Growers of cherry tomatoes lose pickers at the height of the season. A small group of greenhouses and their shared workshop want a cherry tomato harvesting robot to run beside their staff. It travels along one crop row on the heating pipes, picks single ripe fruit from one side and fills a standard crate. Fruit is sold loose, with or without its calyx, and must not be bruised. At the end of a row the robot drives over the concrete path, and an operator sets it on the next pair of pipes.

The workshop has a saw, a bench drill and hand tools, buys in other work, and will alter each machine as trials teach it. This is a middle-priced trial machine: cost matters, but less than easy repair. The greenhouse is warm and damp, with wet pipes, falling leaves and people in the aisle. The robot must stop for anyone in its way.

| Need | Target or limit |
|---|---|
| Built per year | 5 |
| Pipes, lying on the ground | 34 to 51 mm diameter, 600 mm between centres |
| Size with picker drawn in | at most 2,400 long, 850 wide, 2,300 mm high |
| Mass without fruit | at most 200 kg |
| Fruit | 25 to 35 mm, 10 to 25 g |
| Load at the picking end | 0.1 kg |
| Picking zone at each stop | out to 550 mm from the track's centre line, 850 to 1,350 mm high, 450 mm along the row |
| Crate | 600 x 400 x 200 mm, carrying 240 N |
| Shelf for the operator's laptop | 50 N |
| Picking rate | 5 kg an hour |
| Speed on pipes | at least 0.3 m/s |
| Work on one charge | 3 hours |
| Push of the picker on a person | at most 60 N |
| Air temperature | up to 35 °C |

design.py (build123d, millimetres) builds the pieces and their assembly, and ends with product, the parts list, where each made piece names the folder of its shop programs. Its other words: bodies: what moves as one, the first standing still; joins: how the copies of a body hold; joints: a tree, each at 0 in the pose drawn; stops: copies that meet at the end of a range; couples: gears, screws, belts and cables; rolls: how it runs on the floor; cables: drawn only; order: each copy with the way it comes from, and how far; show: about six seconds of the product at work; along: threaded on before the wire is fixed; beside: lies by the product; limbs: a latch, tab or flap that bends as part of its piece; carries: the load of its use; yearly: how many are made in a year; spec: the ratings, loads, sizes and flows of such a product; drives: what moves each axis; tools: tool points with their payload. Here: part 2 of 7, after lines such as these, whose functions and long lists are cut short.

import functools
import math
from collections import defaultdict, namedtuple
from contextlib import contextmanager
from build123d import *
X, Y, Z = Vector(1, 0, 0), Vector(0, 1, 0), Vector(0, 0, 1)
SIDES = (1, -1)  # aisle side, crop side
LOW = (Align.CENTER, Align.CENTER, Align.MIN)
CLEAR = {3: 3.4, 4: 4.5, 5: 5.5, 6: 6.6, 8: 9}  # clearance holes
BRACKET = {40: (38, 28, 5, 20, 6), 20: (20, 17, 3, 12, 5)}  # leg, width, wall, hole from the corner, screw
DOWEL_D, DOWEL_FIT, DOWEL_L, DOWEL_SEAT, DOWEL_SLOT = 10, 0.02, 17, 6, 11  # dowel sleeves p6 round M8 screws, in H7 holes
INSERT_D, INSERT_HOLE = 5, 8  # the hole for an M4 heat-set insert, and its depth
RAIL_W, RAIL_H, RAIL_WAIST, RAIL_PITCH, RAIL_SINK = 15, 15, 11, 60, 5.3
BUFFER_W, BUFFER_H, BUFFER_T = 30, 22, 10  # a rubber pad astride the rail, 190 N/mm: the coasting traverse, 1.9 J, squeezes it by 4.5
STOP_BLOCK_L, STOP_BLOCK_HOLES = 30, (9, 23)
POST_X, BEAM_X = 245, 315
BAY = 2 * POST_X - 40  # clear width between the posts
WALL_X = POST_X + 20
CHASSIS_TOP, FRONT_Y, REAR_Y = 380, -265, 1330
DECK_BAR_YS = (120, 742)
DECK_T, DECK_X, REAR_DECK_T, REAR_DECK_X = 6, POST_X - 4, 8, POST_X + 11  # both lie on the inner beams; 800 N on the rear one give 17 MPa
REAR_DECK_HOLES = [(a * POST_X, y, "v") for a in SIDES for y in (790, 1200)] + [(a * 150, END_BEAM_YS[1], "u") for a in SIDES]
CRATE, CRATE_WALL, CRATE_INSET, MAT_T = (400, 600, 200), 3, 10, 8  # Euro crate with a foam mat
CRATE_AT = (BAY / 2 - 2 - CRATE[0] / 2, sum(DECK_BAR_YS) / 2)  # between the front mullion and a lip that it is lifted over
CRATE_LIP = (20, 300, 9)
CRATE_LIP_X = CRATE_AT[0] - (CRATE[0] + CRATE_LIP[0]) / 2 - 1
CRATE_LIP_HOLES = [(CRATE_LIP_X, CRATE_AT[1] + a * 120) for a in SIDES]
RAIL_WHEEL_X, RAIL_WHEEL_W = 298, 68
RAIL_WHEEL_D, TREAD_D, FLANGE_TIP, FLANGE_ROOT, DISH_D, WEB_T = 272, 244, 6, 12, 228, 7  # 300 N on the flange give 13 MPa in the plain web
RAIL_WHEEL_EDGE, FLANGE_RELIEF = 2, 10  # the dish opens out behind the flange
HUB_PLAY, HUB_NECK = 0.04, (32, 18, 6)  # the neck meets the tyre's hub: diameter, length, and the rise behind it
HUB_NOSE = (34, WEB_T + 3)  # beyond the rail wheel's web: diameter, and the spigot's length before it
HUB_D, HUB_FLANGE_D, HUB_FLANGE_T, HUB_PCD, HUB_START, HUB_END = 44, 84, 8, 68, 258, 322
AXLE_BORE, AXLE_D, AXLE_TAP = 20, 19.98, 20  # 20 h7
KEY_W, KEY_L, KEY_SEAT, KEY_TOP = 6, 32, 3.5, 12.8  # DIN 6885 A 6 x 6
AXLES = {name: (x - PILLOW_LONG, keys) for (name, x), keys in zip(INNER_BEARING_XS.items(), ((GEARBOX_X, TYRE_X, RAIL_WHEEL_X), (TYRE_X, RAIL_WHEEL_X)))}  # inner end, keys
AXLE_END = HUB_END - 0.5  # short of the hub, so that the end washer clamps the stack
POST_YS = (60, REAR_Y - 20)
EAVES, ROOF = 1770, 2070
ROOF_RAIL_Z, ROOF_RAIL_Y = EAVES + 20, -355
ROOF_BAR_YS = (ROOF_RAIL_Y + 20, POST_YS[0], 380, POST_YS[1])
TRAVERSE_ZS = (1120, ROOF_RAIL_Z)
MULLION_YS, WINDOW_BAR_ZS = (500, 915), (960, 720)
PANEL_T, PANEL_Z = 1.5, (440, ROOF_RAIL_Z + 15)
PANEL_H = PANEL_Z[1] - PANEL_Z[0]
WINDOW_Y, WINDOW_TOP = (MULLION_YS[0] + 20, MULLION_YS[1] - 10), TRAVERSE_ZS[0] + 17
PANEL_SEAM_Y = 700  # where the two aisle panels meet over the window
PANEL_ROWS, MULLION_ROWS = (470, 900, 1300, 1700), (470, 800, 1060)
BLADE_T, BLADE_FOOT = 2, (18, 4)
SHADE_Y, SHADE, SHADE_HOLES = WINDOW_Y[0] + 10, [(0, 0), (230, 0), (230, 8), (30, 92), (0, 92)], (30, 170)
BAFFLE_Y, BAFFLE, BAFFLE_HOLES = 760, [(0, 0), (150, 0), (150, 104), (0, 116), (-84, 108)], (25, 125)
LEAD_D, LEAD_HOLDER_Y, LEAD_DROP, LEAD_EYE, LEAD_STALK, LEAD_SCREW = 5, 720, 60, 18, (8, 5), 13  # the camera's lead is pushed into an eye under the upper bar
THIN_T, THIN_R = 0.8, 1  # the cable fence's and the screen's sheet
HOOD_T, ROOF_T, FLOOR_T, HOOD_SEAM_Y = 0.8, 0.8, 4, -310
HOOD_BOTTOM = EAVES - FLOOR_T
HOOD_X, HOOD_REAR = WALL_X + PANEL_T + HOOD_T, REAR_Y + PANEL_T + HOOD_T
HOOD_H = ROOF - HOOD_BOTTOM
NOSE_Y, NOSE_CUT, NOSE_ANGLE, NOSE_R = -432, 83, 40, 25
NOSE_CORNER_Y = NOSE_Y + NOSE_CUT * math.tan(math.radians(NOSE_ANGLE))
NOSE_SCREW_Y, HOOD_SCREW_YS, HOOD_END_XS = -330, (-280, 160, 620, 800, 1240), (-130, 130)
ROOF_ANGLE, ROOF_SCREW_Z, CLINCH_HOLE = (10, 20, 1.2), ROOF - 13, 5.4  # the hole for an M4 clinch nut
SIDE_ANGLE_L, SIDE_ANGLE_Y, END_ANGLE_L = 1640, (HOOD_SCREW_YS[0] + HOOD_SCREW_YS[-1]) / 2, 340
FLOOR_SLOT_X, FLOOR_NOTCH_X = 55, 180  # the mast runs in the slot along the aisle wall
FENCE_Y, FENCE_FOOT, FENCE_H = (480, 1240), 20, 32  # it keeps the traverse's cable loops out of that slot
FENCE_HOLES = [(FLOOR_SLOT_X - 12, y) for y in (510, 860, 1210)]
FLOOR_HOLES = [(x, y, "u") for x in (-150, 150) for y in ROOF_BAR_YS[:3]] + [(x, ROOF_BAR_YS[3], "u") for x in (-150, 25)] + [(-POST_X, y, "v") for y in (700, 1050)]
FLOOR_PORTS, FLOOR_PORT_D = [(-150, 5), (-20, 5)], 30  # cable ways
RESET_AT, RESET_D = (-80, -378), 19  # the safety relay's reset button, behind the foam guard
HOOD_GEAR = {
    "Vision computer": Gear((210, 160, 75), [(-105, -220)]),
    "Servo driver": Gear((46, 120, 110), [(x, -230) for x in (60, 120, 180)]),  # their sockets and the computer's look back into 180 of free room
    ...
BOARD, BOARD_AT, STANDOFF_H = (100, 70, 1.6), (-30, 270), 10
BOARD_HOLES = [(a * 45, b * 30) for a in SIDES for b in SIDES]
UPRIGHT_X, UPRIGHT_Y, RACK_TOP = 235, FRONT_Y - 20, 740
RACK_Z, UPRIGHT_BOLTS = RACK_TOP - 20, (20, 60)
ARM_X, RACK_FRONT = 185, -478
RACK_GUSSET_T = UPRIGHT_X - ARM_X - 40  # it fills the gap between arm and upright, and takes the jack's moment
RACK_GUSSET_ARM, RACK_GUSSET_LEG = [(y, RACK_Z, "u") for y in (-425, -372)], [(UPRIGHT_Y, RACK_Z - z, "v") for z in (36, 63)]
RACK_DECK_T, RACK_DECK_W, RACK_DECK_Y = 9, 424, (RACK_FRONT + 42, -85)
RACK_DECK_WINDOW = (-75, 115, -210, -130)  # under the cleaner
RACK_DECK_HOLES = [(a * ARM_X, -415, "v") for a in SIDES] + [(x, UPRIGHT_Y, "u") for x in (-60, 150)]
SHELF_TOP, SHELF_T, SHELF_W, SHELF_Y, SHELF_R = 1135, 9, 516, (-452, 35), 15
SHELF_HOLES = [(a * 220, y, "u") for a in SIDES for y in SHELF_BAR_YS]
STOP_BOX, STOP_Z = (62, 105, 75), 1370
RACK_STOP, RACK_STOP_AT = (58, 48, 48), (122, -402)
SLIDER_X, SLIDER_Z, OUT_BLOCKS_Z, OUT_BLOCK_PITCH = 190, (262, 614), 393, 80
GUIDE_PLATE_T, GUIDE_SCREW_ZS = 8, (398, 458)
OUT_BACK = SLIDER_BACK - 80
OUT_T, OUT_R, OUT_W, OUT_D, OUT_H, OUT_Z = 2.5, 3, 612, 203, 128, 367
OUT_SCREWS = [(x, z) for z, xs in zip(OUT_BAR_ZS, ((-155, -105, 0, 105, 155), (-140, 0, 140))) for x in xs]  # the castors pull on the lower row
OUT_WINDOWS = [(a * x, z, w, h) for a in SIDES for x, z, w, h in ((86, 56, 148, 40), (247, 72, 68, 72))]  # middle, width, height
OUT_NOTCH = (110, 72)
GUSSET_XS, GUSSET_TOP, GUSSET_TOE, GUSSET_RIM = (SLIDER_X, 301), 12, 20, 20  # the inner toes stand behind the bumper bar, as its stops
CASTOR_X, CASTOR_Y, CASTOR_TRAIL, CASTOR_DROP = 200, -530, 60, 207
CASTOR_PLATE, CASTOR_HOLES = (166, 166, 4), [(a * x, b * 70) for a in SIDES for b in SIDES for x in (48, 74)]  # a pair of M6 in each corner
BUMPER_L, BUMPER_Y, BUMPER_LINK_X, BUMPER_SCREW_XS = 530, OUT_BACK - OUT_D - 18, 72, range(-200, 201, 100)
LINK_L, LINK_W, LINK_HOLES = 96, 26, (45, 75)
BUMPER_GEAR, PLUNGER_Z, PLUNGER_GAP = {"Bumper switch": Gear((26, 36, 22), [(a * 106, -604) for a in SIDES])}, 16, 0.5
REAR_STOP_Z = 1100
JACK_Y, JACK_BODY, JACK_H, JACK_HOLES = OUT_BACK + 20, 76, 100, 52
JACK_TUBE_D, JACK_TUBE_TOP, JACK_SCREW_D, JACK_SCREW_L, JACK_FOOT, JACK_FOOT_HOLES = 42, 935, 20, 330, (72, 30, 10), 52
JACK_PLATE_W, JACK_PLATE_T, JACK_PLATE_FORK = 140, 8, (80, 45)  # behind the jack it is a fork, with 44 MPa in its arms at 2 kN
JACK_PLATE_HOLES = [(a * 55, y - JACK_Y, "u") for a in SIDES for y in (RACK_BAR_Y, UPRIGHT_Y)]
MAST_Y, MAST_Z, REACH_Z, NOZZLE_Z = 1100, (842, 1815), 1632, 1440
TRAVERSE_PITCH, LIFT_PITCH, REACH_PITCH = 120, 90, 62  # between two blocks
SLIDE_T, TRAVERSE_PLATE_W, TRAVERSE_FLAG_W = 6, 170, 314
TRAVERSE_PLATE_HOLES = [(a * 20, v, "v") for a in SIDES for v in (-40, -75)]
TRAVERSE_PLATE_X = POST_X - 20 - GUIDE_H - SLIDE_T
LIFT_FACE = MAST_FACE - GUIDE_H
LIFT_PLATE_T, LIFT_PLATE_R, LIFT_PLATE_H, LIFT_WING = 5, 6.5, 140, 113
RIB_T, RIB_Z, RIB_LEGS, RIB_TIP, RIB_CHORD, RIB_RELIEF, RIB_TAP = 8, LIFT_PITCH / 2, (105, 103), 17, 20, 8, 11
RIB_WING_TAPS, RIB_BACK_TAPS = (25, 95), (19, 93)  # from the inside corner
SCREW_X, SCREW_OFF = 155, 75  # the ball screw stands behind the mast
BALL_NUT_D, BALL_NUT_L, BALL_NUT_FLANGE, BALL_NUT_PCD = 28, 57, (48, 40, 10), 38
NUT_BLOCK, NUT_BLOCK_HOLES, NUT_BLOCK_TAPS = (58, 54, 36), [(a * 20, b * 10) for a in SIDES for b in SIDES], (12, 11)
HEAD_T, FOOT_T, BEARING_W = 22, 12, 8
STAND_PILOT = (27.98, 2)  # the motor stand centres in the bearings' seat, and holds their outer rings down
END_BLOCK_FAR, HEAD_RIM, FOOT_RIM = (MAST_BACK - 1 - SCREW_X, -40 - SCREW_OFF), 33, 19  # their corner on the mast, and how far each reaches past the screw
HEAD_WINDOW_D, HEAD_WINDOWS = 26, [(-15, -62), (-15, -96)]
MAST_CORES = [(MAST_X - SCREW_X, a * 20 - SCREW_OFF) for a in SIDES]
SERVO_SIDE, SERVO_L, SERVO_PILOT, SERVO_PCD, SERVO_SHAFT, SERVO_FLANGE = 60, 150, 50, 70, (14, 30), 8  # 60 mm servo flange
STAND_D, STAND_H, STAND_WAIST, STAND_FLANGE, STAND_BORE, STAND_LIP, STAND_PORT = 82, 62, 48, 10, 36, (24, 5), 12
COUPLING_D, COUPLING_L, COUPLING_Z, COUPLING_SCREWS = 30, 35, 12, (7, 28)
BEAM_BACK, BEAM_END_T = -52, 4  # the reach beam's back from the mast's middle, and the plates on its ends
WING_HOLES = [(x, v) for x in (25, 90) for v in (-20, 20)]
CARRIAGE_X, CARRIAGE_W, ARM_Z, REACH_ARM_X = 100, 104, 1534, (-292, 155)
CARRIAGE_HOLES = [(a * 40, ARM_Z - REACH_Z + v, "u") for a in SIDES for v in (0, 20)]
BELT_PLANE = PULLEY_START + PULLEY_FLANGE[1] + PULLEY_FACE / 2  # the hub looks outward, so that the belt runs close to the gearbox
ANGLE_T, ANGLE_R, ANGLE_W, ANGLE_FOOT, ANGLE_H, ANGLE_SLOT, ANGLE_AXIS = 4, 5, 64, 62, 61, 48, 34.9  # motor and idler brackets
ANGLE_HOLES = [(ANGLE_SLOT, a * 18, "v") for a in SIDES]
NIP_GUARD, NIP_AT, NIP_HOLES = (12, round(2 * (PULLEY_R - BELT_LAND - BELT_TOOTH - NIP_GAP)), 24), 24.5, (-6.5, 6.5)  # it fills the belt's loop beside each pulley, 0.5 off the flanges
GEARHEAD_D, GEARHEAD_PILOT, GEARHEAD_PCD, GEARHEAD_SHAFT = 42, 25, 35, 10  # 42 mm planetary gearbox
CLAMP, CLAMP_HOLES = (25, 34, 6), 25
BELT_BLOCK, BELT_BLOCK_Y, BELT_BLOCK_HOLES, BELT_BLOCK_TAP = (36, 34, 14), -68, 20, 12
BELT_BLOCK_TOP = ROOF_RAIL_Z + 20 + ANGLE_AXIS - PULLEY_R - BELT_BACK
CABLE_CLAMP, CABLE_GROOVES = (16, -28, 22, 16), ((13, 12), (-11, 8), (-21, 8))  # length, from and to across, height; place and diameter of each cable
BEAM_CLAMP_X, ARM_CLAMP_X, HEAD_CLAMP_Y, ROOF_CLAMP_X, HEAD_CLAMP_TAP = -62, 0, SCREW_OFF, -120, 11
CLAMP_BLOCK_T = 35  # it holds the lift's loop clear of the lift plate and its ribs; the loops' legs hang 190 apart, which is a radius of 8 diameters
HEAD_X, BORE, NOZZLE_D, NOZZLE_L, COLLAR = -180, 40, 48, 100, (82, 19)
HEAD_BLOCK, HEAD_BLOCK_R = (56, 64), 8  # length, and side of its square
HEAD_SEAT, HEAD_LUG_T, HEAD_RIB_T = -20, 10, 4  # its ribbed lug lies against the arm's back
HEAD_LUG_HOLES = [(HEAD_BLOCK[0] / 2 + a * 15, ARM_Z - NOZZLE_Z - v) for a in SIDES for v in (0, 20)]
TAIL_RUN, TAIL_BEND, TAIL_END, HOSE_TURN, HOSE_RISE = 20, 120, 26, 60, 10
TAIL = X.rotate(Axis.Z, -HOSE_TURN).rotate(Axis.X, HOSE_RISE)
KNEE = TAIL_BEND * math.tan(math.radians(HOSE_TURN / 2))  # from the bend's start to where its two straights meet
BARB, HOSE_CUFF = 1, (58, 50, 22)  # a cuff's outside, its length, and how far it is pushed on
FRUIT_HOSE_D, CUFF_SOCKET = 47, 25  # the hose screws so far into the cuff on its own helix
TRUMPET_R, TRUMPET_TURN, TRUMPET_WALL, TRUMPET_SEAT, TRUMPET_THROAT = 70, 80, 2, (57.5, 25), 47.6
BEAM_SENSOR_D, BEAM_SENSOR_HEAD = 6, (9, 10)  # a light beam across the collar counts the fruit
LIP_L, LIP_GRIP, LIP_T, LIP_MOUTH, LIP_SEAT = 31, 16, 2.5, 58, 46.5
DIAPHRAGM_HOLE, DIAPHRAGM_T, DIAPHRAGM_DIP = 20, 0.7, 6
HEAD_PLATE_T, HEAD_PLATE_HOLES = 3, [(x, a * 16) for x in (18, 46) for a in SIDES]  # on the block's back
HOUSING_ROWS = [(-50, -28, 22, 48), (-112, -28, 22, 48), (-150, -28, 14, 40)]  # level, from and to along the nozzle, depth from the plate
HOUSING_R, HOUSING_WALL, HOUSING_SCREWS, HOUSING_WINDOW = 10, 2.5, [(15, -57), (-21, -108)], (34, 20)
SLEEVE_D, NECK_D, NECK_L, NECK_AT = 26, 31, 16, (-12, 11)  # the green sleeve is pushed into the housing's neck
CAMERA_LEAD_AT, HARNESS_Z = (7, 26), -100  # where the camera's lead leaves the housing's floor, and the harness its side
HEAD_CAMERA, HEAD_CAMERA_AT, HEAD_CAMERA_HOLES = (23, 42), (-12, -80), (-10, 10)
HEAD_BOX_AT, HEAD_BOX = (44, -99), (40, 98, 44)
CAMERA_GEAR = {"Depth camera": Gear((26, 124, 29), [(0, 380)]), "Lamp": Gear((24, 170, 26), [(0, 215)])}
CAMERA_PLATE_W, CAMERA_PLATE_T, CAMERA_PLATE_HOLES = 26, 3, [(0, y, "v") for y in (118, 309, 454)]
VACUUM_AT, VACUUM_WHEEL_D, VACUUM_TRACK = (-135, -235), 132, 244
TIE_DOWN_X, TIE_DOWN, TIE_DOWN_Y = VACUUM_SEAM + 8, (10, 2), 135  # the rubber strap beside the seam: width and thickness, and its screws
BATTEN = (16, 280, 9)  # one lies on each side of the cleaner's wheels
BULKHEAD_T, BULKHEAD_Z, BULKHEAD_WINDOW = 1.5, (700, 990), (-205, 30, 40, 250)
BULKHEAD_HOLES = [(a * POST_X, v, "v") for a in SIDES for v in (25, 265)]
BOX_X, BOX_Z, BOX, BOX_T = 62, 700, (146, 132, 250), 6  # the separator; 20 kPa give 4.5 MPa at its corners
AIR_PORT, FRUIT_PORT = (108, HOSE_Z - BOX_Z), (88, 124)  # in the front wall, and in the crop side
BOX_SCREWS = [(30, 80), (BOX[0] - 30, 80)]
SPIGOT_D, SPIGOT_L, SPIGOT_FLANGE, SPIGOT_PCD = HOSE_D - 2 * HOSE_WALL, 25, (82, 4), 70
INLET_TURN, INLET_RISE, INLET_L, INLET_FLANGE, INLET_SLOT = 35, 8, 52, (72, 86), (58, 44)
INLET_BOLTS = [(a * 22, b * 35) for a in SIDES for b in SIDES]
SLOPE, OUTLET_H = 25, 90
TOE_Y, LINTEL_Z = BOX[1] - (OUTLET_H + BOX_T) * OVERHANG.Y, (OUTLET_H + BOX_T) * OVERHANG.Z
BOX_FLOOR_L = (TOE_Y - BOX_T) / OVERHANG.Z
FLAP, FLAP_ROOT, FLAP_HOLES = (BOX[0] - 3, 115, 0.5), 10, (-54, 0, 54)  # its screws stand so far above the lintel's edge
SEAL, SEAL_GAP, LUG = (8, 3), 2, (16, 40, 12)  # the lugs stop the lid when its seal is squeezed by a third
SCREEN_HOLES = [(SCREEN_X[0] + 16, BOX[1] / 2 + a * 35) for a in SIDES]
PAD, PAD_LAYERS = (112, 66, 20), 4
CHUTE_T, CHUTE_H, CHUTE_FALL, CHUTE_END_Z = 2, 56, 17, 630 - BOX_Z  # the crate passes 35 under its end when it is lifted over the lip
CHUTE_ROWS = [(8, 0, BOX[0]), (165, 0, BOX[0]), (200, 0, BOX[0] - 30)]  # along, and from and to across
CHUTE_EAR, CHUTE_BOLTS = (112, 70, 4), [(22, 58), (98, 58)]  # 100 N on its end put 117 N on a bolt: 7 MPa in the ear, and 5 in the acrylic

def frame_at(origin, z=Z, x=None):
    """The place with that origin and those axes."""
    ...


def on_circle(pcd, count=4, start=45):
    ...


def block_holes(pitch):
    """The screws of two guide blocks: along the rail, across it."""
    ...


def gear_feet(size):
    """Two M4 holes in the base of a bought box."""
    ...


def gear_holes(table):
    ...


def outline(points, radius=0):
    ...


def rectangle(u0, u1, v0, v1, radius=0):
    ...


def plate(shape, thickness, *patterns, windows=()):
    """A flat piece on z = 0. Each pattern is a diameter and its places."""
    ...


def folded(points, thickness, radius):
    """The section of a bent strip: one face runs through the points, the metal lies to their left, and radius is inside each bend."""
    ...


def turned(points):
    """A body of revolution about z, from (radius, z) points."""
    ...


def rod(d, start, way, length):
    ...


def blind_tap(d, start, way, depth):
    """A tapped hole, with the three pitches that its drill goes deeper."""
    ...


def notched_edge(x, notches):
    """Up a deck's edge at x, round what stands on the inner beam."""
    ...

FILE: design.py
def make_rear_deck():
    front, rear, post, inner, foot = DECK_BAR_YS[1] + 11, REAR_Y - 2, POST_YS[1] - 22, BAY / 2 - 2, BRACKET[40][0] + REAR_DECK_T
    corner = [(REAR_DECK_X, post - foot), (inner, post - foot), (inner, post), (inner - foot, post), (inner - foot, rear)]
    aisle = [(REAR_DECK_X, front), *notched_edge(REAR_DECK_X, [(MULLION_YS[1] - 22, MULLION_YS[1] + 22)]), *corner]
    return plate(outline(aisle + [(-u, v) for u, v in corner[::-1]] + [(-REAR_DECK_X, front)], 3), REAR_DECK_T, (6.6, REAR_DECK_HOLES))


def make_crate_lip():
    (w, d, t), y = CRATE_LIP, CRATE_AT[1]
    return plate(rectangle(CRATE_LIP_X - w / 2, CRATE_LIP_X + w / 2, y - d / 2, y + d / 2, 5), t, (4.5, CRATE_LIP_HOLES))


def make_crate_mat():
    u, v = [side / 2 - CRATE_INSET - CRATE_WALL - 1 for side in CRATE[:2]]
    return plate(rectangle(-u, u, -v, v, 12), MAT_T)


def axle(name):
    """From its inner end along z, with the keyways toward +x."""
    start, keys = AXLES[name]
    length = AXLE_END - start
    with BuildPart() as shaft:
        Cylinder(AXLE_D / 2, length, align=LOW)
        chamfer(shaft.edges().filter_by(GeomType.CIRCLE), 0.8)
        add([blind_tap(8, (0, 0, 0), Z, AXLE_TAP), blind_tap(8, (0, 0, length), -Z, AXLE_TAP)], mode=Mode.SUBTRACT)
        with BuildSketch(Plane.YZ.offset(AXLE_BORE / 2 - KEY_SEAT)):
            with Locations(*[(0, x - start) for x in keys]):
                SlotOverall(KEY_L, KEY_W, rotation=90)
        extrude(amount=KEY_W, mode=Mode.SUBTRACT)
    return shaft.part


def make_drive_axle():
    return axle("Drive axle")


def make_idle_axle():
    return axle("Idle axle")


def keyed_bore(z0, z1):
    with BuildPart(mode=Mode.PRIVATE) as bore:
        with BuildSketch(Plane.XY.offset(z0)):
            Circle(AXLE_BORE / 2)
            Rectangle(KEY_TOP, KEY_W, align=(Align.MIN, Align.CENTER))
        extrude(amount=z1 - z0)
    return bore.part


HUB_Z0, HUB_Z1 = HUB_START - RAIL_WHEEL_X + WEB_T / 2, HUB_END - RAIL_WHEEL_X + WEB_T / 2  # the hub's ends, from the face of its flange


def make_wheel_hub():
    r, f, b, c, (neck, run, rise) = (HUB_D - HUB_PLAY) / 2, HUB_FLANGE_D / 2, AXLE_BORE / 2, 0.5, HUB_NECK
    nose, spigot = HUB_NOSE[0] / 2, HUB_NOSE[1]
    with BuildPart() as hub:
        add(turned([(b + c, HUB_Z0), (neck / 2, HUB_Z0), (neck / 2, HUB_Z0 + run), (r, HUB_Z0 + run + rise), (r, -HUB_FLANGE_T), (f, -HUB_FLANGE_T), (f, 0), (r, 0), (r, spigot - 1), (r - 1, spigot),
                    (nose, spigot), (nose, HUB_Z1 - 1), (nose - 1, HUB_Z1), (b + c, HUB_Z1), (b, HUB_Z1 - c), (b, HUB_Z0 + c)]))
        add(keyed_bore(HUB_Z0, HUB_Z1), mode=Mode.SUBTRACT)
        with Locations(*on_circle(HUB_PCD)):
            Hole(3)
    return hub.part


def make_rail_wheel():
    """A closed disc wheel. Its flange looks toward -z."""
    w, r, tread, edge, web = RAIL_WHEEL_W / 2, RAIL_WHEEL_D / 2, TREAD_D / 2, RAIL_WHEEL_EDGE, WEB_T / 2
    dish = [(HUB_D / 2, web - 1), (HUB_D / 2 + 1, web), (DISH_D / 2, web)]
    rim = [(DISH_D / 2, w), (tread - edge, w), (tread, w - edge), (tread, FLANGE_ROOT - w), (r, FLANGE_TIP - w), (r, edge - w), (r - edge, -w),
           (DISH_D / 2 + FLANGE_RELIEF, -w), (DISH_D / 2, FLANGE_RELIEF - w)]
    with BuildPart() as wheel:
        add(turned(dish + rim + [(u, -z) for u, z in dish[::-1]]))
        with Locations(*on_circle(HUB_PCD)):
            Hole(CLEAR[6] / 2)
    return wheel.part


# ================================================================ panels and hood
# The aisle panels are drawn in y and in height over their lower edge.
def panel_holes(post_y, mullion_y, lintel_y):
    return ([(post_y, z - PANEL_Z[0], "v") for z in PANEL_ROWS] + [(mullion_y, z - PANEL_Z[0], "v") for z in MULLION_ROWS] + [(lintel_y, TRAVERSE_ZS[0] - PANEL_Z[0], "u")])


FRONT_PANEL_HOLES = panel_holes(POST_YS[0], MULLION_YS[0], 280)
REAR_PANEL_HOLES = panel_holes(POST_YS[1], MULLION_YS[1], 1110)
BACK_PANEL_HOLES = [(a * POST_X, z - PANEL_Z[0], "v") for a in SIDES for z in PANEL_ROWS]


def aisle_panel(edge, jamb, seam, holes):
    lintel = WINDOW_TOP - PANEL_Z[0]
    shared = [(y, ROOF_RAIL_Z - PANEL_Z[0]) for y in HOOD_SCREW_YS if min(edge, seam) < y < max(edge, seam)]  # the hood's screws hold the top edge
    return plate(outline([(edge, 0), (jamb, 0), (jamb, lintel), (seam, lintel), (seam, PANEL_H), (edge, PANEL_H)], 2), PANEL_T, (7, holes + shared))


def make_front_aisle_panel():
    return aisle_panel(POST_YS[0] - 10, WINDOW_Y[0], PANEL_SEAM_Y - 0.5, FRONT_PANEL_HOLES)


def make_rear_aisle_panel():
    return aisle_panel(REAR_Y, WINDOW_Y[1], PANEL_SEAM_Y + 0.5, REAR_PANEL_HOLES)


def make_camera_plate():
    """The heads of the camera's and the lamp's screws lie on it, in the traverse beam's slot."""
    ends = CAMERA_PLATE_HOLES[0][1] - 10, CAMERA_PLATE_HOLES[-1][1] + 10
    return plate(rectangle(-CAMERA_PLATE_W / 2, CAMERA_PLATE_W / 2, *ends, 3), CAMERA_PLATE_T, (CLEAR[5], CAMERA_PLATE_HOLES), (CLEAR[4], gear_holes(CAMERA_GEAR)))


def blade(points, holes):
    """Its outer face is z = 0, and its foot lies on the bar at y = 0."""
    width, t = BLADE_FOOT
    with BuildPart() as sheet:
        with BuildSketch() as face:
            add(outline(points))
            fillet([corner for corner in face.vertices() if corner.Y > t], 4)
        extrude(amount=-BLADE_T)
        with BuildSketch():
            add(rectangle(0, points[1][0], 0, t))
        extrude(amount=-width)
        add([rod(CLEAR[4], (u, 0, -10), Y, t) for u in holes], mode=Mode.SUBTRACT)
    return sheet.part


def make_camera_shade():
    return blade(SHADE, SHADE_HOLES)


def make_fruit_baffle():
    return blade(BAFFLE, BAFFLE_HOLES)


def make_lead_holder():
    """Its foot lies on z = 0, and the lead runs through its slit eye along x."""
    (width, t), (along, across) = BLADE_FOOT, LEAD_STALK
    with BuildPart() as holder:
        add(plate(rectangle(-along, LEAD_SCREW + along, -width / 2, width / 2, 3), t, (CLEAR[4], [(LEAD_SCREW, 0)])))
        Box(along, across, LEAD_DROP, align=LOW)
        with BuildSketch(Plane.XY.offset(LEAD_DROP)):
            add(rectangle(-LEAD_EYE / 2, LEAD_EYE / 2, LEAD_D / 2, LEAD_EYE / 2, 2.5))
        revolve(axis=Axis((0, 0, LEAD_DROP), X))
        add(rod(LEAD_D, (-LEAD_EYE / 2, 0, LEAD_DROP), X, LEAD_EYE), mode=Mode.SUBTRACT)
        with Locations((0, 0, LEAD_DROP)):
            Box(LEAD_EYE, LEAD_D - 1, LEAD_EYE, align=LOW, mode=Mode.SUBTRACT)
    return holder.part


def make_back_panel():
    return plate(rectangle(-WALL_X, WALL_X, 0, PANEL_H, 2), PANEL_T, (7, BACK_PANEL_HOLES + [(x, ROOF_RAIL_Z - PANEL_Z[0]) for x in HOOD_END_XS]),
                 (7, [(POST_X, REAR_STOP_Z + v - PANEL_Z[0]) for _, v, _ in tab_holes(STOP_BOX)]))


def hood_sheet(u0, u1, screws):
    return plate(rectangle(u0, u1, 0, HOOD_H, 1), HOOD_T, (6.6, [(u, ROOF_RAIL_Z - HOOD_BOTTOM) for u in screws]), (4.5, [(u, ROOF_SCREW_Z - HOOD_BOTTOM) for u in screws]))


def make_hood_side():
    return hood_sheet(HOOD_SEAM_Y + 1, HOOD_REAR, HOOD_SCREW_YS)


def make_hood_back():
    return hood_sheet(2 - HOOD_X, HOOD_X - 2, HOOD_END_XS)


def nose_points(inset, aisle_y, crop_y):
    """The hood's plan from the crop side round to the aisle side, so far inside its outer face."""
    a = math.radians(NOSE_ANGLE)
    side = (HOOD_X - inset, NOSE_CORNER_Y + inset * math.tan(math.pi / 4 - a / 2))
    front = (HOOD_X - NOSE_CUT - inset * math.tan(a / 2), NOSE_Y + inset)
    return [(-side[0], crop_y), (-side[0], side[1]), (-front[0], front[1]), front, side, (side[0], aisle_y)]


def nose_plan(inset, rest):
    with BuildSketch(mode=Mode.PRIVATE) as plan:
        add(outline(nose_points(inset, rest[0][1], rest[-1][1]) + rest[1:-1]))
        fillet(plan.vertices().sort_by(Axis.Y)[:4], NOSE_R - inset)
    return plan.sketch


def make_hood_nose():
    with BuildPart() as nose:
        extrude(folded(nose_points(0, HOOD_SEAM_Y, HOOD_SEAM_Y), HOOD_T, NOSE_R - HOOD_T), amount=HOOD_H, dir=Z)
        for d, z in ((6.6, ROOF_RAIL_Z), (4.5, ROOF_SCREW_Z)):
            add(rod(d, (-HOOD_X, NOSE_SCREW_Y, z - HOOD_BOTTOM), X, 2 * HOOD_X), mode=Mode.SUBTRACT)
        add([rod(4.5, (x, NOSE_Y, ROOF_SCREW_Z - HOOD_BOTTOM), Y, HOOD_T) for x in HOOD_END_XS], mode=Mode.SUBTRACT)
    return nose.part


ROOF_SCREWS = ([(Vector(a * HOOD_X, y), X * a) for a in SIDES for y in (NOSE_SCREW_Y, *HOOD_SCREW_YS)]
               + [(Vector(x, y), way) for x in HOOD_END_XS for y, way in ((NOSE_Y, -Y), (HOOD_REAR, Y))])


def make_hood_roof():
    """A flat sheet that lies inside the walls."""
    edge = HOOD_T + 0.3
    return plate(nose_plan(edge, [(a * (HOOD_X - edge), HOOD_REAR - edge) for a in SIDES]), ROOF_T)


# Length, and holes from the middle. A side angle is drilled alike from both ends, so that it fits either side.
ROOF_ANGLES = {"Roof side angle": (SIDE_ANGLE_L, sorted({a * (y - SIDE_ANGLE_Y) for a in SIDES for y in (NOSE_SCREW_Y, *HOOD_SCREW_YS)})), "Roof end angle": (END_ANGLE_L, HOOD_END_XS)}
ROOF_NUT_DROP = ROOF - ROOF_T - ROOF_SCREW_Z


def roof_angle(name):
    """Along z, with its flat leg along x and its hanging leg along y."""
    (flat, hanging, wall), (length, holes) = ROOF_ANGLE, ROOF_ANGLES[name]
    with BuildPart() as angle:
        with BuildSketch():
            add([rectangle(0, flat, 0, wall), rectangle(0, wall, 0, hanging)])
        extrude(amount=length / 2, both=True)
        add([rod(CLINCH_HOLE, (0, ROOF_NUT_DROP, z), X, wall) for z in holes], mode=Mode.SUBTRACT)
    return angle.part


def make_roof_side_angle():
    return roof_angle("Roof side angle")


def make_roof_end_angle():
    return roof_angle("Roof end angle")


STANDOFF_HOLES = [(BOARD_AT[0] + u, BOARD_AT[1] + v) for u, v in BOARD_HOLES]


def make_hood_floor():
    notch, step, rear = (POST_YS[0] - 65, POST_YS[0] + 65), ROOF_BAR_YS[2] + 20, POST_YS[1] - 65
    edge = HOOD_X - WALL_X
    plan = nose_plan(edge, [(WALL_X, notch[0]), (FLOOR_NOTCH_X, notch[0]), (FLOOR_NOTCH_X, step), (FLOOR_SLOT_X, step), (FLOOR_SLOT_X, REAR_Y), (-FLOOR_NOTCH_X, REAR_Y),
                            (-FLOOR_NOTCH_X, rear), (-WALL_X, rear), (-WALL_X, notch[1]), (-FLOOR_NOTCH_X, notch[1]), (-FLOOR_NOTCH_X, notch[0]), (-WALL_X, notch[0])])
    return plate(plan, FLOOR_T, (6.6, FLOOR_HOLES), (4.5, gear_holes(HOOD_GEAR) + FENCE_HOLES), (3.4, STANDOFF_HOLES), (FLOOR_PORT_D, FLOOR_PORTS), (RESET_D + 0.2, [RESET_AT]))


def make_cable_fence():
    with BuildPart() as fence:
        with BuildSketch(Plane.XZ.offset(-FENCE_Y[1])):
            add(folded([(FLOOR_SLOT_X - FENCE_FOOT, 0), (FLOOR_SLOT_X, 0), (FLOOR_SLOT_X, FENCE_H)], THIN_T, THIN_R))
        extrude(amount=FENCE_Y[1] - FENCE_Y[0])
        with Locations(*FENCE_HOLES):
            Hole(2.25)
    return fence.part


def make_io_board():
    w, d, t = BOARD
    return plate(rectangle(-w / 2, w / 2, -d / 2, d / 2), t, (3.2, BOARD_HOLES))


# ================================================================ rack, shelf and outrigger
def make_shelf():
    return plate(rectangle(-SHELF_W / 2, SHELF_W / 2, *SHELF_Y, SHELF_R), SHELF_T, (5.5, SHELF_HOLES))


TIE_DOWN_HOLES = [(VACUUM_AT[0] + TIE_DOWN_X, VACUUM_AT[1] + a * TIE_DOWN_Y) for a in SIDES]
RACK_SMALL_HOLES = TIE_DOWN_HOLES + [(RACK_STOP_AT[0] + u, RACK_STOP_AT[1] + v) for u, v in gear_feet(RACK_STOP)]


def make_rack_deck():
    return plate(rectangle(-RACK_DECK_W / 2, RACK_DECK_W / 2, *RACK_DECK_Y, 8), RACK_DECK_T, (6.6, RACK_DECK_HOLES), (4.5, RACK_SMALL_HOLES), (JACK_TUBE_D + 4, [(0, JACK_Y)]),
                 windows=[rectangle(*RACK_DECK_WINDOW, 15)])


def make_batten():
    w, d, t = BATTEN
    return plate(rectangle(-w / 2, w / 2, -d / 2, d / 2, 2), t)


def make_rack_gusset():
    """Drawn in y and z."""
    (front, top), knee, rear, foot = (RACK_GUSSET_ARM[0][0] - 15, RACK_Z + 13), RACK_GUSSET_ARM[1][0] + 20, UPRIGHT_Y + 15, RACK_GUSSET_LEG[1][1] - 12
    shape = outline([(front, top), (front, RACK_Z - 13), (UPRIGHT_Y - 15, foot), (rear, foot), (rear, RACK_Z - 23), (UPRIGHT_Y - 25, RACK_Z - 23), (knee, top)], 4)
    window = outline([(front + 40, RACK_Z - 16), (knee + 12, RACK_Z - 16), (UPRIGHT_Y - 28, RACK_Z - 40), (UPRIGHT_Y - 28, RACK_Z - 54)], 5)
    return plate(shape, RACK_GUSSET_T, (7.2, RACK_GUSSET_ARM + RACK_GUSSET_LEG), windows=[window])


GUIDE_PLATE_TAPS = [(UPRIGHT_X - SLIDER_X, z - OUT_BLOCKS_Z) for z in GUIDE_SCREW_ZS]
GUIDE_PLATE_HOLES = [(v, u) for u, v in block_holes(OUT_BLOCK_PITCH)]


def make_guide_plate():
    shape = outline([(-23, -65), (23, -65), (23, -15), (62, -15), (62, 80), (-23, 80)], 4)
    return plate(shape, GUIDE_PLATE_T, (4.5, GUIDE_PLATE_HOLES), (6, GUIDE_PLATE_TAPS))


def make_jack_plate():
    w, (gap, root), rear = JACK_PLATE_W / 2, JACK_PLATE_FORK, FRONT_Y - JACK_Y
    half = [(w, RACK_FRONT - JACK_Y), (w, rear), (gap / 2, rear), (gap / 2, root)]
    shape = outline(half + [(-u, v) for u, v in half[::-1]], 6)
    return plate(shape, JACK_PLATE_T, (6.6, JACK_PLATE_HOLES + on_circle(JACK_HOLES * math.sqrt(2))), (JACK_TUBE_D + 2, [(0, 0)]))


CASTOR_BOLTS = [(a * CASTOR_X + u, CASTOR_Y + v) for a in SIDES for u, v in CASTOR_HOLES]
LINK_BOLTS = [(a * BUMPER_LINK_X, BUMPER_Y + v) for a in SIDES for v in LINK_HOLES]


def make_outrigger_plate():
    """Its origin is the outer corner of the bend, in the middle."""
    with BuildPart() as sheet:
        with BuildSketch(Plane.YZ):
            add(folded([(-OUT_D, 0), (0, 0), (0, OUT_H)], OUT_T, OUT_R))
        extrude(amount=OUT_W / 2, both=True)
        with BuildSketch():
            with Locations((0, -OUT_D)):
                RectangleRounded(OUT_NOTCH[0], 2 * OUT_NOTCH[1], 6)
            for d, places in ((CLEAR[6], CASTOR_BOLTS), (4.5, LINK_BOLTS + gear_holes(BUMPER_GEAR))):
                with Locations(*[(x, y - OUT_BACK) for x, y in places]):
                    Circle(d / 2)
        extrude(amount=OUT_T, mode=Mode.SUBTRACT)
        with BuildSketch(Plane.XZ):
            for x, z, w, h in OUT_WINDOWS:
                with Locations((x, z)):
                    RectangleRounded(w, h, 5)
            with Locations(*[(x, z - OUT_Z) for x, z in OUT_SCREWS]):
                Circle(3.3)
        extrude(amount=OUT_T, mode=Mode.SUBTRACT)
    return sheet.part


def make_gusset():
    run, rise, relief = OUT_D - OUT_T, OUT_H - OUT_T, 8
    shape = outline([(-run, 0), (-relief, 0), (0, relief), (0, rise), (-GUSSET_TOP, rise), (-run, GUSSET_TOE)])
    window = outline([(-run + 58, GUSSET_RIM), (-GUSSET_RIM, GUSSET_RIM), (-GUSSET_RIM, rise - 29)], 6)
    return plate(shape, OUT_T, windows=[window])


def make_bumper_link():
    return plate(rectangle(-LINK_W / 2, LINK_W / 2, -9, LINK_L - 9, 4), OUT_T, (5.5, [(0, 0)]), (4.5, [(0, v) for v in LINK_HOLES]))


# ================================================================ picker pieces
def make_stop_block():
    """Its face is x = 0, and it stands on the slot behind the rail's end."""
    return plate(rectangle(0, STOP_BLOCK_L, -BUFFER_W / 2, BUFFER_W / 2), BUFFER_H, (6.6, [(u, 0) for u in STOP_BLOCK_HOLES]))


def make_buffer():
    """Drawn across the rail, and up from the profile's face."""
    half = [(RAIL_W / 2 + 0.5, RAIL_H + 0.5), (RAIL_W / 2 + 0.5, 1), (BUFFER_W / 2, 1), (BUFFER_W / 2, BUFFER_H)]
    return plate(outline(half + [(-u, v) for u, v in half[::-1]]), BUFFER_T)


BEAM_END_HOLES = [(u, -10) for u in (-20, 0, 20)]


def make_beam_end():
    """The reach's stop."""
    half = [(29, -19), (29, 0), (BUFFER_W / 2 + 1, BUFFER_H)]
    return plate(outline(half + [(-u, v) for u, v in half[::-1]], 1.5), BEAM_END_T, (5.5, BEAM_END_HOLES))


def traverse_plate(shape, *more):
    return plate(shape, SLIDE_T, (4.5, block_holes(TRAVERSE_PITCH)), (6.6, TRAVERSE_PLATE_HOLES), *more)


def make_lower_traverse_plate():
    w, f = TRAVERSE_PLATE_W / 2, TRAVERSE_FLAG_W / 2  # its wings trip the limit sensors
    half = [(35, -90), (w, -22), (f, -19), (f, -3), (w, 22)]
    return traverse_plate(outline(half + [(-u, v) for u, v in half[::-1]], 4))


BELT_BLOCK_SCREWS = [(BELT_BLOCK_Y + a * BELT_BLOCK_HOLES / 2, BELT_BLOCK_TOP - BELT_BLOCK[2] / 2 - ROOF_RAIL_Z) for a in SIDES]


def make_upper_traverse_plate():
    w, tongue, top = TRAVERSE_PLATE_W / 2, BELT_BLOCK_Y + BELT_BLOCK[1] / 2, BELT_BLOCK_TOP - ROOF_RAIL_Z + 1
    return traverse_plate(outline([(-35, -90), (35, -90), (w, -22), (w, 22), (tongue, 22), (tongue, top), (-w, top), (-w, -22)], 3), (4.5, BELT_BLOCK_SCREWS))


BELT_BLOCK_MIDDLE = POST_X - ANGLE_SLOT + BELT_PLANE - TRAVERSE_PLATE_X - SLIDE_T  # the belt's middle, from the block's seat

def make_belt_block():
    """Its top is z = 0, and its seat on the plate x = 0."""
    w, d, h = BELT_BLOCK
    with BuildPart() as block:
        Box(w, d, h, align=(Align.MIN, Align.CENTER, Align.MAX))
        with Locations(*[(BELT_BLOCK_MIDDLE + a * CLAMP_HOLES / 2, 0) for a in SIDES]):
            Hole(2)
        add([blind_tap(4, (0, a * BELT_BLOCK_HOLES / 2, -h / 2), X, BELT_BLOCK_TAP) for a in SIDES], mode=Mode.SUBTRACT)
    return block.part


def belt_bracket(*patterns):
    """An angle with its foot on z = 0 and its upright at x = 0."""
    with BuildPart() as angle:
        with BuildSketch(Plane.XZ):
            add(folded([(0, ANGLE_H), (0, 0), (ANGLE_FOOT, 0)], ANGLE_T, ANGLE_R))
        extrude(amount=ANGLE_W / 2, both=True)
        with Locations(*[p[:2] for p in ANGLE_HOLES]):
            Hole(2.75)
        for d, places in (*patterns, (4.5, [(a * NIP_AT, v) for a in SIDES for v in NIP_HOLES])):
            add([rod(d, (0, u, ANGLE_AXIS + v), X, ANGLE_T) for u, v in places], mode=Mode.SUBTRACT)
    return angle.part


def make_motor_bracket():
    return belt_bracket((GEARHEAD_PILOT + 0.3, [(0, 0)]), (4.5, on_circle(GEARHEAD_PCD)))


def make_idler_bracket():
    return belt_bracket((6.6, [(0, 0)]))


def make_nip_guard():
    """Its foot lies on the bracket at z = 0, and the belt runs past it along y."""
    along, across, height = NIP_GUARD
    with BuildPart() as guard:
        with BuildSketch():
            RectangleRounded(across, along, 1.5)
        extrude(amount=height)
        with Locations(*[(v, 0) for v in NIP_HOLES]):
            Cylinder(INSERT_D / 2, INSERT_HOLE, align=LOW, mode=Mode.SUBTRACT)
    return guard.part


def make_cable_clamp():
    """The cables run along x under it. Their sleeves are drawn as squeezed."""
    length, low, high, height = CABLE_CLAMP
    with BuildPart() as clamp:
        with BuildSketch(Plane.YZ):
            add(rectangle(low, high, 0, height, 1))
            for v, d in CABLE_GROOVES:
                with Locations((v, 0)):
                    SlotOverall(2 * d, d, rotation=90, mode=Mode.SUBTRACT)
        extrude(amount=length / 2, both=True)
        Hole(CLEAR[5] / 2, height)
    return clamp.part


def make_clamp_block():
    length, low, high, _ = CABLE_CLAMP
    return plate(rectangle(-length / 2, length / 2, low, high, 2), CLAMP_BLOCK_T, (CLEAR[5], [(0, 0)]))


def end_block(thickness, rim, seat, depth, hole, *patterns):
    """A block on an end of the mast, about the ball screw, with its bearing seat open at the top, z = 0."""
    with BuildPart() as block:
        extrude(rectangle(-rim, *END_BLOCK_FAR, rim, 6), amount=thickness, dir=-Z)
        CounterBoreHole(hole / 2, seat / 2, depth)
        add(turned([(0, 0), (seat / 2 + 0.5, 0), (0, -seat / 2 - 0.5)]) & rod(seat + 2, (0, 0, -0.5), Z, 1), mode=Mode.SUBTRACT)  # lead-in
        for d, places in ((DOWEL_D, MAST_CORES[:1]), *patterns):
            with Locations(*places):
                Hole(d / 2)
        with BuildSketch():  # the first dowel sleeve places the block, the second only clocks it
            with Locations(MAST_CORES[1]):
                SlotOverall(DOWEL_SLOT, DOWEL_D, rotation=90)
        extrude(amount=-thickness, mode=Mode.SUBTRACT)
    return block.part


SCREW_HEAD_SEAT, SCREW_FOOT_SEAT = (28, 2 * BEARING_W + STAND_PILOT[1], 23), (26, BEARING_W + 1, 21)  # seat H7, its depth, the hole under it
HEAD_CLAMP_AT = (-HEAD_RIM, HEAD_CLAMP_Y - SCREW_OFF, -HEAD_T / 2)


def make_screw_head():
    with BuildPart() as head:
        add(end_block(HEAD_T, HEAD_RIM, *SCREW_HEAD_SEAT, (5.5, on_circle(SERVO_PCD)), (HEAD_WINDOW_D, HEAD_WINDOWS)))  # two 6001
        add(blind_tap(5, HEAD_CLAMP_AT, X, HEAD_CLAMP_TAP), mode=Mode.SUBTRACT)
    return head.part


def make_screw_foot():
    return end_block(FOOT_T, FOOT_RIM, *SCREW_FOOT_SEAT)  # one 6000, free to float


def make_motor_stand():
    r, w, b, p, (lip, step) = STAND_D / 2, STAND_WAIST / 2, STAND_BORE / 2, SERVO_PILOT / 2, STAND_LIP
    pilot, deep = STAND_PILOT[0] / 2, STAND_PILOT[1]
    with BuildPart() as stand:
        add(turned([(lip / 2, -deep), (pilot - 0.3, -deep), (pilot, 0.3 - deep), (pilot, 0),
                    (r, 0), (r, STAND_FLANGE), (w, STAND_FLANGE), (w, STAND_H - STAND_FLANGE), (r, STAND_H - STAND_FLANGE), (r, STAND_H),
                    (p + 0.5, STAND_H), (p, STAND_H - 0.5), (p, STAND_H - 4), (b, STAND_H - 4), (b, step), (lip / 2, step)]))
        with Locations(*on_circle(SERVO_PCD)):
            Hole(2.5, 2 * STAND_H)
        add([rod(STAND_PORT, (0, 0, COUPLING_Z + z), -X, r) for z in COUPLING_SCREWS], mode=Mode.SUBTRACT)  # the key reaches the coupling here
    return stand.part


def make_nut_block():
    """About the ball screw, with the nut's flange under z = 0."""
    w, d, h = NUT_BLOCK
    seat = LIFT_FACE - SCREW_X
    with BuildPart() as block:
        extrude(rectangle(seat, seat + w, -d / 2, d / 2), amount=h, dir=Z)
        Hole(BALL_NUT_D / 2)
        add(turned([(0, 0), (BALL_NUT_D / 2 + 0.5, 0), (BALL_NUT_D / 2, 0.5), (0, 0.5)]), mode=Mode.SUBTRACT)
        add([blind_tap(5, (u, v, 0), Z, NUT_BLOCK_TAPS[0]) for u, v in on_circle(BALL_NUT_PCD)], mode=Mode.SUBTRACT)
        add([blind_tap(5, (seat, u, h / 2 + v), X, NUT_BLOCK_TAPS[1]) for u, v in NUT_BLOCK_HOLES], mode=Mode.SUBTRACT)
    return block.part


LIFT_PLATE_HOLES = [(20 + v, u) for u, v in block_holes(LIFT_PITCH)]
NUT_BLOCK_SCREWS = [(SCREW_OFF + u, v) for u, v in NUT_BLOCK_HOLES]
RIB_CORNER = Vector(-LIFT_PLATE_T, BEAM_BACK + LIFT_PLATE_T)
RIB_WING_SCREWS = [(RIB_CORNER.X - u, a * RIB_Z) for u in RIB_WING_TAPS for a in SIDES]
RIB_BACK_SCREWS = [(RIB_CORNER.Y + v, a * RIB_Z) for v in RIB_BACK_TAPS for a in SIDES]


def make_lift_plate():
    """Its back lies on the blocks at x = 0, and its wing carries the reach beam."""
    with BuildPart() as angle:
        extrude(folded([(-LIFT_WING, BEAM_BACK), (0, BEAM_BACK), (0, SCREW_OFF + NUT_BLOCK[1] / 2 + 2)], LIFT_PLATE_T, LIFT_PLATE_R), amount=LIFT_PLATE_H / 2, dir=Z, both=True)
        with BuildSketch(Plane.XZ.offset(-BEAM_BACK)):  # the wing tapers to the ribs
            for a in SIDES:
                add(outline([(-LIFT_WING, a * (RIB_Z + RIB_T + 1)), (-30, a * LIFT_PLATE_H / 2), (-LIFT_WING, a * LIFT_PLATE_H / 2)]))
            with Locations(*[(x - LIFT_FACE, v) for x, v in WING_HOLES]):
                Circle(2.75)
            with Locations(*RIB_WING_SCREWS):
                Circle(CLEAR[4] / 2)
        extrude(amount=-LIFT_PLATE_T, mode=Mode.SUBTRACT)
        for d, places in ((4.5, LIFT_PLATE_HOLES + RIB_BACK_SCREWS), (5.5, NUT_BLOCK_SCREWS)):
            add([rod(d, (0, u, v), -X, LIFT_PLATE_T) for u, v in places], mode=Mode.SUBTRACT)
    return angle.part


RIB_TAPS = [(Vector(-u, 0, RIB_T / 2), Y) for u in RIB_WING_TAPS] + [(Vector(0, v, RIB_T / 2), -X) for v in RIB_BACK_TAPS]


def rib_blank():
    """Its origin is the lift plate's inside corner: the wing runs along -x, and the back along y."""
    wing, back = RIB_LEGS
    shape = outline([(-RIB_RELIEF, 0), (0, RIB_RELIEF), (0, back), (-RIB_TIP, back), (-wing, RIB_TIP), (-wing, 0)])
    window = outline([(-RIB_TIP, RIB_TIP), (-RIB_TIP, back - RIB_CHORD), (RIB_CHORD - wing, RIB_TIP)], 5)
    return plate(shape, RIB_T, windows=[window])


def make_lift_rib():
    with BuildPart() as rib:
        add(rib_blank())
        add([blind_tap(4, at, way, RIB_TAP) for at, way in RIB_TAPS], mode=Mode.SUBTRACT)
    return rib.part


REACH_BELT_Z = 20 + ANGLE_SLOT - BELT_PLANE  # over the beam's middle
CARRIAGE_TAPS = [(0, REACH_BELT_Z + a * CLAMP_HOLES / 2) for a in SIDES]


def make_reach_carriage():
    w, low = CARRIAGE_W / 2, ARM_Z - REACH_Z - 12
    half = [(w, low), (w, 22), (14, 22), (14, REACH_BELT_Z + 19)]  # its edges trip the limit sensors
    return plate(outline(half + [(-u, v) for u, v in half[::-1]], 3), SLIDE_T, (4.5, block_holes(REACH_PITCH)), (5.5, CARRIAGE_HOLES), (4, CARRIAGE_TAPS))


# ================================================================ suction head
HEAD_CAMERA_SCREWS = [(HEAD_CAMERA_AT[0], HEAD_CAMERA_AT[1] + v) for v in HEAD_CAMERA_HOLES]
HEAD_BOX_SCREWS = [(HEAD_BOX_AT[0] + u, HEAD_BOX_AT[1] + v) for u, v in gear_feet(HEAD_BOX)]
HEAD_BACK = HEAD_BLOCK[1] / 2
TAIL_KNEE = X * (TAIL_RUN + KNEE)
TAIL_TIP = TAIL_KNEE + TAIL * (KNEE + TAIL_END)


def make_head_plate():
    """It hangs from the head block, carries camera and head box, and closes the camera housing's back."""
    (top, front, _, _), _, (bottom, _, _, _) = HOUSING_ROWS
    rear, crown = HEAD_BLOCK[0], HEAD_BACK - HEAD_BLOCK_R
    shape = outline([(front, bottom), (rear, bottom), (rear, crown), (HEAD_BLOCK_R, crown), (HEAD_BLOCK_R, top), (front, top)], 3)
    return plate(shape, HEAD_PLATE_T, (CLEAR[4], HEAD_PLATE_HOLES + HOUSING_SCREWS + HEAD_BOX_SCREWS + HEAD_CAMERA_SCREWS))


def tail_pipe(d):
    with BuildPart(mode=Mode.PRIVATE) as solid:
        with BuildLine() as path:
            FilletPolyline((0, 0, 0), TAIL_KNEE, TAIL_TIP, radius=TAIL_BEND)
        with BuildSketch(Plane.YZ):
            Circle(d / 2)
        sweep(path=path.line)
    return solid.part


def make_head_block():
    """The nozzle is screwed to its face at x = 0, and the hose goes on its tail."""
    (length, side), top, lug = HEAD_BLOCK, HEAD_LUG_HOLES[0][1] + 10, HEAD_SEAT + HEAD_LUG_T
    with BuildPart() as block:
        with BuildSketch(Plane.YZ):
            RectangleRounded(side, side, HEAD_BLOCK_R)
            add(outline([(HEAD_SEAT, HEAD_BACK), (HEAD_BACK - HEAD_BLOCK_R, HEAD_BACK), (lug + HEAD_RIB_T, top), (HEAD_SEAT, top)]))
        extrude(amount=length)
        with BuildSketch(Plane.XY.offset(HEAD_BACK)):  # the pocket leaves a rib at each end of the lug
            add(rectangle(HEAD_RIB_T, length - HEAD_RIB_T, lug, side, 1))
        extrude(amount=top, mode=Mode.SUBTRACT)
        add(tail_pipe(NOZZLE_D))
        with Locations(frame_at(TAIL_TIP - TAIL * 2, -TAIL)):
            Cone(NOZZLE_D / 2 - 0.5, NOZZLE_D / 2 + BARB, 8, align=LOW)
        add(tail_pipe(BORE), mode=Mode.SUBTRACT)
        add([rod(CLEAR[5], (x, HEAD_SEAT, z), Y, HEAD_LUG_T) for x, z in HEAD_LUG_HOLES], mode=Mode.SUBTRACT)
        add([rod(INSERT_D, (0, y, z), X, INSERT_HOLE) for y, z in on_circle(SPIGOT_PCD)], mode=Mode.SUBTRACT)
        add([rod(INSERT_D, (x, HEAD_BACK, z), -Y, INSERT_HOLE + 1) for x, z in HEAD_PLATE_HOLES], mode=Mode.SUBTRACT)
    return block.part


BEAM_SENSORS = [frame_at((-COLLAR[1] / 2, a * (COLLAR[0] / 2 - BEAM_SENSOR_HEAD[1]), 0), Y * a) for a in SIDES]


def make_nozzle():
    """Its collar lies on the head block at x = 0, and its mouth looks toward -x. It comes off to be washed."""
    (d, t), (head, deep) = COLLAR, BEAM_SENSOR_HEAD
    with BuildPart() as nozzle:
        add(rod(d, (0, 0, 0), -X, t))
        fillet(nozzle.edges().sort_by(Axis.X)[0], 2)
        add(rod(NOZZLE_D, (0, 0, 0), -X, NOZZLE_L))
        with Locations(frame_at((1 - NOZZLE_L, 0, 0), X)):  # a barb for the lip
            Cone(NOZZLE_D / 2 - 0.5, (NOZZLE_D + BARB) / 2, 4, align=LOW)
        add(rod(BORE, (0, 0, 0), -X, NOZZLE_L), mode=Mode.SUBTRACT)
        add([rod(CLEAR[4], (0, y, z), -X, t) for y, z in on_circle(SPIGOT_PCD)], mode=Mode.SUBTRACT)
        add(rod(BEAM_SENSOR_D + 0.3, (-t / 2, -d / 2, 0), Y, d), mode=Mode.SUBTRACT)
        with Locations(*BEAM_SENSORS):
            Cylinder(head / 2 + 0.25, deep, align=LOW, mode=Mode.SUBTRACT)
    return nozzle.part


def housing_form(inset):
    """The camera housing's outside, or with its wall as the inset, its hollow."""
    with BuildPart(mode=Mode.PRIVATE) as form:
        for (z, x0, x1, depth), rise in zip(HOUSING_ROWS, (-inset, 0, inset)):
            with BuildSketch(Plane.XY.offset(z + rise)) as section:
                add(rectangle(x0 + inset, x1 - inset, HEAD_BACK - depth + inset, HEAD_BACK))
                fillet(section.vertices().group_by(Axis.Y)[0], HOUSING_R - inset)
        loft(ruled=True)
        fillet(form.edges().group_by(Axis.Z)[-1].sort_by(Axis.Y)[:-1], 4 - inset)
    return form.part


def make_camera_housing():
    """An upright shell, open toward the head plate. It keeps leaves and spray off the head camera, which looks out under the nozzle."""
    (_, front, rear, _), floor, eye = HOUSING_ROWS[0], HOUSING_ROWS[-1][0], HEAD_BACK - HEAD_CAMERA[1] / 2
    with BuildPart() as housing:
        add(housing_form(0))
        add(housing_form(HOUSING_WALL), mode=Mode.SUBTRACT)
        add([rod(2 * INSERT_D, (x, HEAD_BACK, z), -Y, INSERT_HOLE + 3) for x, z in HOUSING_SCREWS])
        add([rod(INSERT_D, (x, HEAD_BACK, z), -Y, INSERT_HOLE + 1) for x, z in HOUSING_SCREWS], mode=Mode.SUBTRACT)
        add(rod(NECK_D, (*NECK_AT, floor), -Z, NECK_L))
        with Locations(frame_at((*NECK_AT, floor - NECK_L), -Z)):
            CounterBoreHole(SLEEVE_D / 2 - 3, SLEEVE_D / 2, NECK_L, NECK_L + HOUSING_WALL)
        add([rod(6, (*CAMERA_LEAD_AT, floor), Z, HOUSING_WALL), rod(12, (rear, eye, HARNESS_Z), -X, HOUSING_WALL)], mode=Mode.SUBTRACT)
        with BuildSketch(Plane.YZ.offset(front)):
            with Locations((eye, HEAD_CAMERA_AT[1])):
                RectangleRounded(*HOUSING_WINDOW, 6)
        extrude(amount=HOUSING_WALL + 1, mode=Mode.SUBTRACT)
    return housing.part


def make_hose_guide():
    """A trumpet along z. Its seat is pressed over a hose cuff, up to the shoulder at z = 0."""
    (seat, grip), throat, wall = TRUMPET_SEAT, TRUMPET_THROAT / 2, TRUMPET_WALL
    flare = TRUMPET_R - FRUIT_HOSE_D / 2
    with BuildPart() as trumpet:
        with BuildSketch(Plane.XZ):
            with Locations((throat + flare, 0)):
                Circle(flare)
                Circle(flare - wall, mode=Mode.SUBTRACT)
                add(outline([(0, 0), (-2 * flare, 0), (-2 * flare, 2 * flare * math.tan(math.radians(TRUMPET_TURN)))]), mode=Mode.INTERSECT)
            add(outline([(throat + 1, 0), (seat / 2, 0), (seat / 2, 2 - grip), (seat / 2 + 0.5, -grip), (seat / 2 + wall, -grip), (seat / 2 + wall, wall), (throat + 1, wall)]))
        revolve(axis=Axis.Z)
    return trumpet.part


FUNNEL = [(LIP_MOUTH / 2 - 0.5, LIP_L), (BORE / 2, LIP_GRIP + 2), (DIAPHRAGM_HOLE / 2, LIP_GRIP + 2 - DIAPHRAGM_DIP)]  # the lip's face, from its rim to the hole


def make_lip():
    """A funnel of 20 Shore A along z that ends in a thin diaphragm, stretched over the nozzle's mouth up to its shoulder."""
    seat, bore, mouth = LIP_SEAT / 2, BORE / 2, LIP_MOUTH / 2
    back = [(r, z - DIAPHRAGM_T) for r, z in FUNNEL[:0:-1]]
    return turned([(seat, 0), (seat + LIP_T, 0), (seat + LIP_T, LIP_GRIP + 3), (mouth + 1, LIP_L), *FUNNEL, *back, (bore, LIP_GRIP), (seat, LIP_GRIP)])


# ================================================================ separator
def port(at):
    return (BORE, [at]), (4.5, [(at[0] + u, at[1] + v) for u, v in on_circle(SPIGOT_PCD)])


def make_bulkhead():
    rise = BOX_Z - BULKHEAD_Z[0]
    screws = [(BOX_X + u, rise + v) for u, v in BOX_SCREWS]
    return plate(rectangle(-WALL_X, WALL_X, 0, BULKHEAD_Z[1] - BULKHEAD_Z[0], 4), BULKHEAD_T, (6.6, BULKHEAD_HOLES), (4.5, screws), *port((BOX_X + AIR_PORT[0], rise + AIR_PORT[1])),
                 windows=[rectangle(*BULKHEAD_WINDOW, 15)])


def make_separator_front():
    return plate(rectangle(BOX_T, BOX[0] - BOX_T, 0, BOX[2]), BOX_T, (4.5, BOX_SCREWS), *port(AIR_PORT))


FLAP_SCREW_Z = LINTEL_Z + FLAP_ROOT


def make_separator_back():
    return plate(rectangle(BOX_T, BOX[0] - BOX_T, LINTEL_Z, BOX[2]), BOX_T, (4.5, [(BOX[0] / 2 + u, FLAP_SCREW_Z) for u in FLAP_HOLES]))


def separator_cheek(*patterns, windows=()):
    return plate(outline([(0, 0), (TOE_Y, 0), (BOX[1], LINTEL_Z), (BOX[1], BOX[2]), (0, BOX[2])]), BOX_T, (CLEAR[4], CHUTE_BOLTS), *patterns, windows=windows)


def make_separator_side():
    return separator_cheek()


def make_separator_inlet_side():
    with BuildSketch() as slot:
        with Locations(FRUIT_PORT):
            SlotOverall(*INLET_SLOT)
    return separator_cheek((CLEAR[4], [(FRUIT_PORT[0] + u, FRUIT_PORT[1] + v) for u, v in INLET_BOLTS]), windows=[slot.sketch])


def make_separator_floor():
    """From the outlet uphill along x; its far end is mitred to the front wall."""
    mitre = BOX_T * math.tan(math.radians(SLOPE))
    return plate(outline([(0, 0), (BOX_FLOOR_L, 0), (BOX_FLOOR_L + mitre, BOX_T), (0, BOX_T)]), BOX[0] - 2 * BOX_T)


def make_chute():
    """An open trough under the outlet, drawn from the separator's corner, with an ear on each of its sides."""
    fall, (end, top, t) = math.tan(math.radians(CHUTE_FALL)), CHUTE_EAR
    with BuildPart() as chute:
        for y, u0, u1 in CHUTE_ROWS:
            z0 = CHUTE_END_Z + (CHUTE_ROWS[-1][0] - y) * fall
            z1, floor = z0 + CHUTE_H, z0 + CHUTE_T
            with BuildSketch(Plane.XZ.offset(-y)):
                add(outline([(u0 - CHUTE_T, z0), (u1 + CHUTE_T, z0), (u1 + CHUTE_T, z1), (u1, z1), (u1, floor), (u0, floor), (u0, z1), (u0 - CHUTE_T, z1)]))
        loft(ruled=True)
        with BuildSketch(Plane.YZ.offset(-t), Plane.YZ.offset(BOX[0])):
            add(rectangle(CHUTE_ROWS[0][0], end, 0, top, 6))
        extrude(amount=t)
        add([rod(CLEAR[4], (-t, y, z), X, BOX[0] + 2 * t) for y, z in CHUTE_BOLTS], mode=Mode.SUBTRACT)
    return chute.part


LUG_HOLES = [(u, BOX[1] / 2) for u in (-LUG[0] / 2, BOX[0] + LUG[0] / 2)]


def make_separator_lid():
    return plate(rectangle(-LUG[0], BOX[0] + LUG[0], 0.5, BOX[1], 4), BOX_T, (4.5, LUG_HOLES + SCREEN_HOLES))


def make_lid_lug():
    w, d, t = LUG
    return plate(rectangle(-w / 2, w / 2, -d / 2, d / 2), t, (4, [(0, 0)]))


def make_lid_seal():
    w, t = SEAL
    return plate(rectangle(0.5, BOX[0] - 0.5, 0.5, BOX[1] - 0.5, 1), t, windows=[rectangle(w, BOX[0] - w, w, BOX[1] - w, 2)])


def make_impact_pad():
    return plate(rectangle(0, PAD[0], 0, PAD[1], 4), PAD[2])


def make_spigot():
    """The grey hose goes on its barb."""
    (d, t), r = SPIGOT_FLANGE, SPIGOT_D / 2
    tip = t + SPIGOT_L
    with BuildPart() as spigot:
        add(turned([(BORE / 2, 0), (d / 2, 0), (d / 2, t), (r, t), (r, tip - 9), (r + BARB, tip - 9), (r - 0.2, tip), (r - 1.3, tip), (BORE / 2, tip - 12)]))
        with Locations(*on_circle(SPIGOT_PCD)):
            Hole(2.25)
    return spigot.part
